We sell kitchen goods and want a free-standing two-tier wire basket for fruit and vegetables on the worktop. Customers are short of counter space and want fruit in sight and aired.

1. Volume is 30,000 a year. The aim is a factory cost of 60 dollars or less.
2. The maker is a wire-goods shop. It has no machine for twisting or weaving wire, and final joining is skilled handwork, so keep that short.
3. It must fit on 410 x 350 mm of counter and be no taller than 400 mm, to stand under wall cabinets.
4. It must weigh no more than 2 kg empty.
5. Clear floor: at least 260 x 210 mm below and 200 x 150 mm above. Each basket is at least 80 mm deep.
6. The lower fruit must be reachable with the upper tier full, through a gap at least 120 mm high.
7. Each tier holds 4 kg. The full basket is lifted by its upper rim with two hands, and nothing may stay bent.
8. It must stay upright on a 10 degree slope with the upper tier full and the lower one empty.
9. A 15 mm grape must not fall through a floor, nor a 40 mm lime through a wall.
10. Air must reach the fruit from below: keep the lower floor at least 10 mm off the counter.
11. It must not rock: no foot more than 1 mm off a flat plate.
12. Rims need a rounded edge at least 8 mm deep for the hand, and there must be no sharp ends.
13. It lives in a damp kitchen, is wiped with a wet cloth and touches food.
14. It should look decorative and open, show no fasteners, and arrive ready to use.

**Design reasoning**

**What the fruit and the hands ask**

Four kilograms is 39 N a tier. I size for 50 N, because people overfill baskets. There are two load cases. Standing, the supports between the tiers carry the upper basket and its fruit. Lifted by the upper rim, the same supports carry the lower basket and its fruit, pulling the other way.

The least heights add up to 10 mm of air, two baskets of 80 mm and a gap of 120 mm: 290 mm. The limit of 400 mm leaves room to spare. I put the lower floor frame's centre at 16 mm, the lower rim at 108, the upper floor at 260 and the upper rim at 348 mm.

**Holding one basket over another**

A central column is the obvious support, but it takes the middle of the lower floor. With 56 N sitting 50 mm off centre, it also brings 2.8 Nm into that floor, which would then need a cross-member. Four corner rods leave both floors clear and bring the load down at the corners.

Straight struts would be stiffer than curved ones. They would need a sharp kink at the upper floor, though, where the line turns outward to form the upper basket's corner. I choose one curved rod per corner: a straight top, an arc of 115 mm radius and a short straight foot. It costs some stiffness and gives the decorative line.

The upper rim is 284 x 228 mm and the lower 358 x 302 mm, to wire centres. The upper basket thus stands back 37 mm on every side, and a hand can come in from above the lower rim.

**Rods that must not stay bent**

The upper tier weighs about 6 N empty, so each rod carries (50 + 6) / 4 = 14 N. The lever from the upper floor to the foot's support is 78 mm. If the foot takes all the bending, that is 1.1 Nm. A 6 mm rod has a section modulus of 21.2 mm³, so the stress is 52 MPa. Fruit heaped over two rods doubles it to 104 MPa, against 235 MPa yield for S235 steel. Lifted, each rod carries (50 + 9) / 4 = 15 N the other way, for about the same stress.

A 4 mm rod would see about 350 MPa in that case. Cold-drawn wire yields at about 400 MPa, but welding softens it at the foot, so the rod could stay bent. A 5 mm rod would hold, but with half the stiffness against sway. Rods and posts of 8 mm would add 0.26 kg and use most of the mass allowance.

**The joint at the lower rim**

Three pieces meet here: rod, corner post and rim. The post leans outward and its top is centred 3 mm inside the rim's corner. The rim lies over the top's outer edge, and the rod's foot lies on the rest, overlapping it by 3.7 mm, of which 2.2 mm is line contact between the bevelled edges. The foot is welded to both. The closed rim keeps the four feet from spreading.

**Walls that brace as well as hold**

Straight uprights would hold a lime, but they do little against racking and look like an oven rack. I use arched loops of 2.2 mm wire whose legs cross and run diagonally to the floor frame. Each arch is 49 mm wide on a pitch of 35 to 38.5 mm, so neighbours overlap. Crowns are welded to the rim and tails to the floor frame, and each wall becomes a shallow truss.

The lower basket has nine loops on a long side and seven on a short one; the upper has seven and five. That is 56 a basket, or 1.68 million a year, so cost asks for few shapes. There are four: a plain loop and an end loop for each tier. The end loop's outer leg turns back before the corner, and the same piece turned over serves the other end of the wall.

**Floors for grapes**

Parallel wires close enough for a 15 mm grape would take some 25 wires and 50 welds a basket. Bought expanded steel, 1 mm thick with a 10 x 20 mm pitch, does it with one sheet a tier. The blank laps 8 mm past the frame's centre while it is seam welded underneath. It is then trimmed to 1.8 mm past centre, inside the wire's outline.

**A rim for the hand**

A solid 8 mm rim would give the depth, but it would bring the basket to about 2.1 kg. Instead, a 4 mm frame carries a rope of two 3 mm strands, 5.9 mm thick. Together they are almost 10 mm deep. The shop cannot twist wire, so the rope is bought as straight two-ply stock, one length per rim with one joint. The lower rope leans 15 degrees outward to clear the rods' feet.

**How the pieces are made**

- **Frames:** bent from 4 mm wire on a CNC bender and butt welded on a straight, clear of the loops' welds. The inside corner radius is 4 mm, one wire diameter.
- **Posts:** straightened and cut square to equal length, so that the rim sits level.
- **Rods and loops:** CNC formed from single lengths.
- **Feet:** 14 mm balls, cold headed from C10C steel, which stays soft enough to weld.
- **Finish:** phosphate and 80 micrometres of food-safe powder, after all welding, so that the joints are covered too.

**Order of assembly**

1. Weld each mesh under its floor frame, trim it and dress its ends.
2. Lay the loops into wall panels, resistance weld the crossings, and weld the panels to the floor frames.
3. Weld in the posts and the lower rim. Build the upper tier in the same way on the curved rods.
4. Spring the rods' feet into the lower rim's corners, on the posts, and weld them.
5. Bend the ropes round a jig's corner pins, lay them on the rims, crop and tack them.
6. Weld on the balls and level the basket on a flat plate.
7. Clean, coat and inspect.

**Check against the brief**

- **Volume and cost:** not costed. Four loop shapes, one rod shape, and bought mesh and rope serve the aim, but some 70 hand TIG welds and tacks a basket must be timed and priced against 60 dollars.
- **Size:** met, 367 x 311 x 356 mm over the ropes, within 410 x 350 x 400.
- **Mass:** met. About 213 cm³ of steel x 7.85 g/cm³ = 1.67 kg, under 2 kg.
- **Floors and depth:** met. Inside the loops the floors are about 293 x 237 and 225 x 169 mm, against 260 x 210 and 200 x 150; the baskets are 92 mm deep or more to the top of the rim frames.
- **Gap:** met, 141 mm from the lower rope to the upper mesh.
- **Load and lifting:** the rods hold by calculation. The mesh (estimated at about 110 MPa) and the welds at the rods' feet are to be tested. The upper rim's bending under two hands, 58 N each, must still be calculated.
- **Slope:** met. The feet stand 121 mm from the middle and the centre of mass is about 270 mm up, so it tips at about 24 degrees, or 19 with the fruit 40 mm off centre, against 10.
- **Grape and lime:** met. The floor passes a ball of about 8 mm (limit 15), the walls one of about 36 mm (limit 40), in the end arches of the upper short walls.
- **Air:** 13 mm under the unloaded mesh; sag under fruit must take no more than 3 mm of it, and is to be worked out and tested.
- **Rocking:** to be tested; it depends on the levelling.
- **Rim depth:** met, 9.7 mm or more over the rope's crests and about 8.3 mm between them, though the fingers underneath bear on the loops' crowns, which are only 2.2 mm wire. If trial lifts hurt, the crowns must move inside the frame.
- **Sharp ends:** to be tested by inspection. The trimmed mesh stays inside the frame's outline but stands 1 mm below the wire. The loops' 112 cut tails aren't rounded in the model and need deburring.
- **Damp and food:** to be tested. Powder over phosphate is the only guard against rust and must reach into the rope's twists and the crossings.
- **Appearance:** met. It is one weldment with no fasteners.

Two weak spots remain. No diagonal crosses the gap between the tiers, so only the rods and their welds resist sway; their stress under a side push has to be found before release. A 30 N knock on a single loop gives an estimated 240 MPa, just over S235's yield, so the loops rely on their wire being cold drawn, which raises it to about 400 MPa. The material call, now plain S235, must say so, and the softened wire at the welds must be checked, or the loops need thicker wire.

design.py (build123d, millimetres) builds the pieces and their assembly, and ends with product, the parts list, where each made piece names the folder of its shop programs. Its other words: bodies: what moves as one, the first standing still; joins: how the copies of a body hold; order: each copy with the way it comes from, and how far; carries: the load of its use; yearly: how many are made in a year; spec: the ratings, loads, sizes and flows of such a product.

FILE: design.py
"""Two-tier wire fruit basket: one weldment of steel wire, powder coated after welding."""
from math import acos, asin, atan2, cos, degrees, hypot, radians, sin, sqrt, tan
from types import SimpleNamespace

from build123d import *


# Stock
STEEL = "mild steel S235"
ROD_D = 6  # corner posts and curved rods
FRAME_D = 4
LOOP_D = 2.2
BALL_D = 14  # solid

# Tiers, to the wires' centres. Pairs are (long side, short side).
LOWER = SimpleNamespace(
    rim=(358, 302),
    flare=28,  # the rim stands this far outside the floor frame
    floor_z=BALL_D + FRAME_D / 2,
    rim_z=108,
    loops=(9, 7),
    margin=38.9,  # from the rim's corner to the middle of an end loop
    shift=0.8,  # of the row to the right: its left cheek butts on a post, its right cheek laps over one
    leg_slope=48,
    turned_leg=(9, 2.5),  # knee and tail of the end loop's leg that turns back, from the loop's middle
    rope_lean=15,  # the rope lies outward on the rim, clear of the curved rods' feet
    mesh_notch=(1, 4.6),  # outward from the frame's corner, and radius: one strand is trimmed round the ball
)
UPPER = SimpleNamespace(
    rim=(284, 228),
    flare=25,
    floor_z=260,
    rim_z=348,
    loops=(7, 5),
    margin=37,
    shift=0,
    leg_slope=44,
    turned_leg=(11, 4),
    rope_lean=0,
    mesh_notch=(4.5, 3.5),  # round the rod
)
CORNER_R = 6  # frames and ropes
BUTT_X = 18  # each frame is butt welded shut in its back, between two loops' crowns
BUTT_GAP = 0.1  # drawn as welded, without the 3 mm that the upset uses up
LONG, SHORT = 0, 1
SIDES = {"front": (0, LONG), "right": (90, SHORT), "back": (180, LONG), "left": (270, SHORT)}
DIAGONALS = ((-1, -1), (1, -1), (1, 1), (-1, 1))

# Wall loops
CROWN_R, CROWN_ANGLE = 27, 40  # each half of the arch's top
CHEEK_R = 20  # the arch's sides
ARCH_W = 2 * (CHEEK_R + (CROWN_R - CHEEK_R) * sin(radians(CROWN_ANGLE)))
PLAY = 0.02  # between wires that cross; the welds press them a little into each other
LAYER = (LOOP_D + PLAY) / 2  # one leg lies this far before the wall's plane, the other behind it
KNEE_X, TAIL_X = 26, 31.5  # from the loop's middle: the leg's bend, and its weld on the floor frame
KNEE_R = 4
TAIL_LAP = 1.5  # the tail runs on past its weld

# Posts and curved rods
POST_CHAMFER = 0.5
POST_INSET = 3  # from the lower rim's corner: the rim lies on the edge of the post's top, a rod's foot on the rest
ROD_CHAMFER = 1  # bevel for the welds
WAIST_R = 115
ROD_INSET = 1  # the rod's top stands this far inside the upper rim's corner
ROD_SETBACK = 1.8  # from the upper rim's centre to the rod's square end under it
FOOT_SETBACK = 2.3  # from the lower rim's centre to the rod's square end inside its corner

# Ropes: two-ply twisted wire from stock, in one length round each rim
STRAND_D = 3
STRAND_SPACING = 2.9  # twisting presses the strands into each other
ROPE_D = STRAND_SPACING + STRAND_D
ROPE_LAY = 22  # one turn, right-handed
ROPE_JOINT = 12  # behind the front right corner, on the straight
ROPE_GAP = 1  # the last end is cropped to fit on the rim, and one tack fills the gap
ROPE_SPARE = 15  # cropped off

# Floors: expanded steel, drawn with flat strands
MESH_PITCH = (10, 20)
MESH_STRAND = 1
MESH_T = 1
MESH_LAP = 8  # the blank runs this far past the floor frame's centre while it is welded on
MESH_TRIM = 1.8  # then it is trimmed back to this, under the wire, and its ends are rolled against it and dressed

TIER_LOAD = 50  # newtons of fruit
FINISH = "#211a1b paint"  # food-safe powder over phosphate, glossy black with a brown cast


def floor_size(tier):
    return [side - 2 * tier.flare for side in tier.rim]


def depth(tier):
    return tier.rim_z - tier.floor_z


def wire(path, d):
    """Round wire along a centre line."""
    with BuildPart() as part:
        with BuildSketch(Plane(path @ 0, z_dir=path % 0)):
            Circle(d / 2)
        sweep(path=path)
    return part.part


def frame_path(length, width):
    """A rectangle that starts and ends at its butt weld."""
    x, y = length / 2, width / 2
    with BuildLine() as path:
        FilletPolyline((BUTT_X, y), (-x, y), (-x, -y), (x, -y), (x, y), (BUTT_X + BUTT_GAP, y), radius=CORNER_R)
    return path.wire()


def post_top():
    """In the corner's diagonal plane, about the lower floor frame's wire: x outward, y up."""
    rim = Vector(sqrt(2) * LOWER.flare, depth(LOWER))
    inward = asin(POST_INSET / rim.length)
    return rim.normalized().rotate(Axis.Z, degrees(inward)) * (rim.length * cos(inward) - FRAME_D / 2)


def post_length():
    return post_top().length - FRAME_D / 2


def rod_path():
    """In the same plane, about the upper floor frame's wire. The straight foot lies on the post and butts in the rim's corner."""
    top = Vector(sqrt(2) * UPPER.flare - ROD_INSET, depth(UPPER))
    lower_floor = Vector((floor_size(LOWER)[LONG] - floor_size(UPPER)[LONG]) / sqrt(2), LOWER.floor_z - UPPER.floor_z)
    up = post_top().normalized()
    out = up.rotate(Axis.Z, -90)
    foot = lower_floor + post_top() + up * ROD_D / 2 + out * (POST_INSET - FOOT_SETBACK)
    reach = WAIST_R + (ROD_D + FRAME_D) / 2  # the waist touches the floor frame from outside
    rise = foot.dot(up) + WAIST_R
    centre = up * rise + out * sqrt(reach**2 - rise**2)
    arm = top - centre
    start = centre + arm.normalized().rotate(Axis.Z, degrees(acos(WAIST_R / arm.length))) * WAIST_R
    down = (start - top).normalized()
    with BuildLine() as path:
        Line(top + down * ROD_SETBACK, start)
        waist = TangentArc(start, centre - up * WAIST_R, tangent=down)
        Line(waist @ 1, foot)
    return path.wire()


def wall_slope(tier):
    """A wall's lean and height: from the rim's centre down to the inside of the floor frame."""
    slant, lap = hypot(tier.flare, depth(tier)), (FRAME_D + LOOP_D) / 2 + PLAY
    return degrees(atan2(tier.flare, depth(tier)) + asin(lap / slant)), sqrt(slant**2 - lap**2)


def half_loop(tier, knee_x, tail_x):
    """From the crown over the right cheek and down to the left; the crown steps out to the front layer."""
    shoulder, slope = radians(CROWN_ANGLE), radians(tier.leg_slope)
    arm = CROWN_R * tan(shoulder / 2)
    step = Vector(sqrt(arm**2 - LAYER**2), 0, LAYER)
    crown = Vector(0, -(FRAME_D + LOOP_D) / 2)
    cheek = crown + step + Vector(cos(shoulder), -sin(shoulder)) * arm
    hip = cheek + Vector(sin(slope) - sin(shoulder), -cos(slope) - cos(shoulder)) * CHEEK_R
    knee = hip - Vector(1, tan(slope)) * (hip.X + knee_x)
    weld = Vector(-tail_x, -wall_slope(tier)[1])
    with BuildLine() as path:
        arch = TangentArc(crown, cheek, tangent=step)
        TangentArc(cheek, hip, tangent=arch % 1)
        FilletPolyline(hip, knee, weld + (weld - knee).normalized() * TAIL_LAP, radius=KNEE_R)
    return path.wire()


def loop_path(tier, end=False):
    """In the wall's plane, about the rim's centre: x along the wall, y up it, z outward."""
    plain = half_loop(tier, KNEE_X, TAIL_X)
    front = half_loop(tier, *tier.turned_leg) if end else plain
    with BuildLine() as path:
        add(plain.rotate(Axis.Y, 180))
        add(front)
    return path.wire()


def rope_path(tier):
    """Round the rim, from the joint back to it."""
    reach, lean = (FRAME_D + ROPE_D) / 2, radians(tier.rope_lean)
    x, y = [side / 2 + reach * sin(lean) for side in tier.rim]
    with BuildLine(Plane.XY.offset(reach * cos(lean))) as path:
        FilletPolyline((x, ROPE_JOINT - y + ROPE_GAP), (x, y), (-x, y), (-x, -y), (x, -y), (x, ROPE_JOINT - y), radius=CORNER_R)
    return path.wire()


def rope(tier):
    """The two strands' section turns along the path, and is lofted half a turn at a time."""
    path, steps = rope_path(tier), 6
    halves = round(2 * path.length / ROPE_LAY)
    stations = [i / (steps * halves) for i in range(steps * halves + 1)]
    with BuildPart() as part:
        with BuildSketch(mode=Mode.PRIVATE) as strands:
            with PolarLocations(STRAND_SPACING / 2, 2):
                Circle(STRAND_D / 2)
        sections = [Plane(path @ t, x_dir=(0, 0, 1), z_dir=path % t) * Rot(Z=180 * halves * t) * strands.wire() for t in stations]
        first, *rest = [Solid.make_loft(sections[i:i + steps + 1]) for i in range(0, steps * halves, steps)]
        add(first.fuse(*rest, glue=True))
    return part.part


def mesh_form(tier, r):
    """A slab whose edge is rounded about the floor frame's wire."""
    with BuildPart() as form:
        with BuildSketch():
            RectangleRounded(*[side + 2 * r for side in floor_size(tier)], CORNER_R + r)
        extrude(amount=r, both=True)
        fillet(form.edges().group_by(Axis.Z)[0], r)
    return form.part


def mesh(tier):
    """About the floor frame's centre: the sheet lies under the wire, and its edge follows the wire's round."""
    length, width = floor_size(tier)
    across, along = MESH_PITCH
    opening = (1 - MESH_STRAND * hypot(across, along) / (across * along)) / 2
    x, y = across * opening, along * opening
    notch_at, notch_r = tier.mesh_notch
    notch = (corners(tier)[2] * Pos(X=notch_at)).position
    with BuildPart() as part:
        with BuildSketch() as quarter:
            RectangleRounded(length + 2 * MESH_TRIM, width + 2 * MESH_TRIM, CORNER_R + MESH_TRIM)
            Rectangle(length, width, align=Align.MIN, mode=Mode.INTERSECT)
            with Locations((notch.X, notch.Y)):
                Circle(notch_r, mode=Mode.SUBTRACT)
            with Locations((0, 0), (across / 2, along / 2)):
                with GridLocations(across, along, int(length / 2 / across) + 2, int(width / 2 / along) + 2, align=Align.MIN):
                    Polygon((x, 0), (0, y), (-x, 0), (0, -y), mode=Mode.SUBTRACT)
        extrude(quarter.faces().sort_by(SortBy.AREA)[-1], amount=FRAME_D, dir=(0, 0, -1))
        add(mesh_form(tier, FRAME_D / 2 + MESH_T) - mesh_form(tier, FRAME_D / 2), mode=Mode.INTERSECT)
        mirror(about=Plane.YZ)
        mirror(about=Plane.XZ)
    return part.part


def make_lower_rim_frame():
    return wire(frame_path(*LOWER.rim), FRAME_D)


def make_lower_floor_frame():
    return wire(frame_path(*floor_size(LOWER)), FRAME_D)


def make_upper_rim_frame():
    return wire(frame_path(*UPPER.rim), FRAME_D)


def make_upper_floor_frame():
    return wire(frame_path(*floor_size(UPPER)), FRAME_D)


def make_corner_post():
    with BuildPart() as part:
        with BuildSketch():
            Circle(ROD_D / 2)
        extrude(amount=post_length())
        chamfer(part.edges().filter_by(GeomType.CIRCLE), POST_CHAMFER)
    return part.part


def make_curved_rod():
    with BuildPart() as part:
        add(wire(rod_path(), ROD_D))
        chamfer([end.edge() for end in part.faces().filter_by(GeomType.PLANE)], ROD_CHAMFER)
    return part.part


def make_lower_loop():
    return wire(loop_path(LOWER), LOOP_D)


def make_lower_end_loop():
    return wire(loop_path(LOWER, end=True), LOOP_D)


def make_upper_loop():
    return wire(loop_path(UPPER), LOOP_D)


def make_upper_end_loop():
    return wire(loop_path(UPPER, end=True), LOOP_D)


def make_lower_rope():
    return rope(LOWER)


def make_upper_rope():
    return rope(UPPER)


def make_lower_mesh():
    return mesh(LOWER)


def make_upper_mesh():
    return mesh(UPPER)


def make_ball_foot():
    with BuildPart() as part:
        Sphere(BALL_D / 2)
    return part.part


def corners(tier):
    """At the wire's centre in each corner of the floor frame, from front left round: x outward, y up."""
    x, y = [side / 2 - CORNER_R * (1 - sqrt(0.5)) for side in floor_size(tier)]
    return [Pos(i * x, j * y, tier.floor_z) * Rot(Z=degrees(atan2(j, i))) * Rot(X=90) for i, j in DIAGONALS]


def post_places():
    lean = Rot(Z=-degrees(atan2(post_top().X, post_top().Y))) * Rot(X=-90)
    return [corner * lean * Pos(Z=FRAME_D / 2) for corner in corners(LOWER)]


def ball_places():
    return [corner * Pos(Y=-(FRAME_D + BALL_D) / 2) for corner in corners(LOWER)]


def rim_middle(tier, turn, side):
    return Rot(Z=turn) * Pos(0, -tier.rim[1 - side] / 2, tier.rim_z)


def loop_pitch(tier, side):
    return (tier.rim[side] - 2 * tier.margin) / (tier.loops[side] - 1)


def loop_places(tier, ends):
    """Wall by wall, from left to right. The right end loop is the left one turned over."""
    places = []
    for turn, side in SIDES.values():
        wall = rim_middle(tier, turn, side) * Rot(X=90 + wall_slope(tier)[0])
        row = [wall * Pos(X=tier.shift) * place for place in GridLocations(loop_pitch(tier, side), 0, tier.loops[side], 1)]
        places += [row[0], row[-1] * Rot(Y=180)] if ends else row[1:-1]
    return places


if __name__ == "__main__":
    post, rod, ball = make_corner_post(), make_curved_rod(), make_ball_foot()
    lower_loop, lower_end_loop = make_lower_loop(), make_lower_end_loop()
    upper_loop, upper_end_loop = make_upper_loop(), make_upper_end_loop()
    assembly = Compound(children=[
        Pos(Z=LOWER.floor_z) * make_lower_floor_frame(),  # Lower floor frame-1
        Pos(Z=LOWER.floor_z) * make_lower_mesh(),  # Lower mesh-1
        Pos(Z=LOWER.rim_z) * make_lower_rim_frame(),  # Lower rim frame-1
        *[place * post for place in post_places()],  # Corner post
        *[place * ball for place in ball_places()],  # Ball foot
        *[place * lower_loop for place in loop_places(LOWER, ends=False)],  # Lower loop
        *[place * lower_end_loop for place in loop_places(LOWER, ends=True)],  # Lower end loop
        Pos(Z=LOWER.rim_z) * make_lower_rope(),  # Lower rope-1
        *[place * rod for place in corners(UPPER)],  # Curved rod
        Pos(Z=UPPER.floor_z) * make_upper_floor_frame(),  # Upper floor frame-1
        Pos(Z=UPPER.floor_z) * make_upper_mesh(),  # Upper mesh-1
        Pos(Z=UPPER.rim_z) * make_upper_rim_frame(),  # Upper rim frame-1
        *[place * upper_loop for place in loop_places(UPPER, ends=False)],  # Upper loop
        *[place * upper_end_loop for place in loop_places(UPPER, ends=True)],  # Upper end loop
        Pos(Z=UPPER.rim_z) * make_upper_rope(),  # Upper rope-1
    ])


def put(*copies, way=(0, 0, 1), travel=120):
    return {"put": list(copies), "from": list(way), "travel": travel}


def four(piece):
    return [f"{piece}-{n}" for n in (1, 2, 3, 4)]


def walls(name, tier):
    """Each wall's loops by name, from left to right."""
    rows, done = [], 0
    for n, (_, side) in enumerate(SIDES.values()):
        middle = [f"{name} loop-{done + i}" for i in range(1, tier.loops[side] - 1)]
        rows.append([f"{name} end loop-{2 * n + 1}", *middle, f"{name} end loop-{2 * n + 2}"])
        done += len(middle)
    return rows


def tier_welds(name, tier, uprights):
    floor, rim = f"{name} floor frame-1", f"{name} rim frame-1"
    pairs = [(f"{name} mesh-1", floor)]  # seam welded
    pairs += [(f"{name} rope-1", rim)]  # TIG tacks: at the joint, and three along each side
    pairs += [(upright, frame) for upright in four(uprights) for frame in (floor, rim)]  # TIG
    for n, row in enumerate(walls(name, tier)):  # resistance welded where the wires cross
        pairs += [*zip(row, row[1:]), *[(loop, frame) for loop in row for frame in (floor, rim)]]
        pairs += [(row[0], four(uprights)[n]), (row[-1], four(uprights)[(n + 1) % 4])]  # TIG tacks at the cheeks, 8 long
    return pairs


def tier_steps(name, tier, uprights, rise):
    """Floor, four walls whose loops are laid on and slid into each other, the corners, and the rim on top of them."""
    steps = [{"put": [f"{name} floor frame-1"]}, put(f"{name} mesh-1", way=(0, 0, -1), travel=20)]
    for (wall, (turn, side)), row in zip(SIDES.items(), walls(name, tier)):
        unhook = Vector(ARCH_W + 2 * LAYER - loop_pitch(tier, side), 0)
        path = [list(move.rotate(Axis.Z, turn)) for move in (unhook, Vector(0, -50))]
        slide = [{"put": [loop], "path": path} for loop in row[1:]]
        steps += [{"group": f"{name} {wall} wall", "steps": [{"put": row[:1]}, *slide]}, put(f"@{name} {wall} wall")]
    steps += [put(upright, way=(i, j, rise)) for upright, (i, j) in zip(four(uprights), DIAGONALS)]
    return steps + [put(f"{name} rim frame-1", travel=20)]


def rope_stock(tier):
    name = f"two-ply twisted steel wire 2 x {STRAND_D}, lay {ROPE_LAY}, length {round(rope_path(tier).length) + ROPE_SPARE}"
    # sold bare and straight; the welder bends it round the jig's corner pins, and it is coated with the weldment
    return {"bought": name, "material": STEEL, "finish": FINISH}


def mesh_stock(tier):
    length, width = [side + 2 * MESH_LAP for side in floor_size(tier)]
    name = f"expanded steel mesh {MESH_PITCH[0]} x {MESH_PITCH[1]} x {MESH_T}, blank {length} x {width}"
    # sold bare and flat; the welder trims it on its frame, and it is coated with the weldment
    return {"bought": name, "material": STEEL, "finish": FINISH}


WIRES = ["Corner post", "Curved rod"] + [f"{tier} {piece}" for tier in ("Lower", "Upper") for piece in (
    "floor frame", "rim frame", "loop", "end loop")]
WELDS = [
    *zip(four("Curved rod"), four("Corner post")),  # TIG, along both sides of the foot and under it
    *[(rod, "Lower rim frame-1") for rod in four("Curved rod")],  # TIG, in the foot's bevel
    *[(ball, "Lower floor frame-1") for ball in four("Ball foot")],  # TIG
    *tier_welds("Lower", LOWER, "Corner post"),
    *tier_welds("Upper", UPPER, "Curved rod"),
]
product = {
    "name": "Two-tier wire fruit basket",
    "yearly": 30000,
    "pieces": {
        **{name: {"folder": name.lower().replace(" ", "_"), "material": STEEL, "finish": FINISH} for name in WIRES},
        "Ball foot": {"folder": "ball_foot", "material": "cold-heading steel C10C", "finish": FINISH},
        "Lower mesh": mesh_stock(LOWER),
        "Upper mesh": mesh_stock(UPPER),
        "Lower rope": rope_stock(LOWER),
        "Upper rope": rope_stock(UPPER),
    },
    "bodies": {"basket": []},
    # each frame is also butt welded to itself, and each loop where its own legs cross; no bead is drawn
    "joins": [[a, b, "weld"] for a, b in WELDS],
    "order": [
        *tier_steps("Lower", LOWER, "Corner post", rise=sqrt(2) * post_top().Y / post_top().X),
        {"group": "upper tier", "steps": tier_steps("Upper", UPPER, "Curved rod", rise=-1)},
        put("@upper tier", travel=40),  # the feet spring into the rim's corners and rest on the posts
        put("Lower rope-1", travel=260),
        put("Upper rope-1", travel=20),
        put(*four("Ball foot"), way=(0, 0, -1), travel=20),
    ],
    "carries": [{"on": [f"{tier} mesh-1"], "newtons": TIER_LOAD} for tier in ("Lower", "Upper")],
    "spec": {"size": [None, None, UPPER.rim_z + FRAME_D / 2 + ROPE_D]},
}
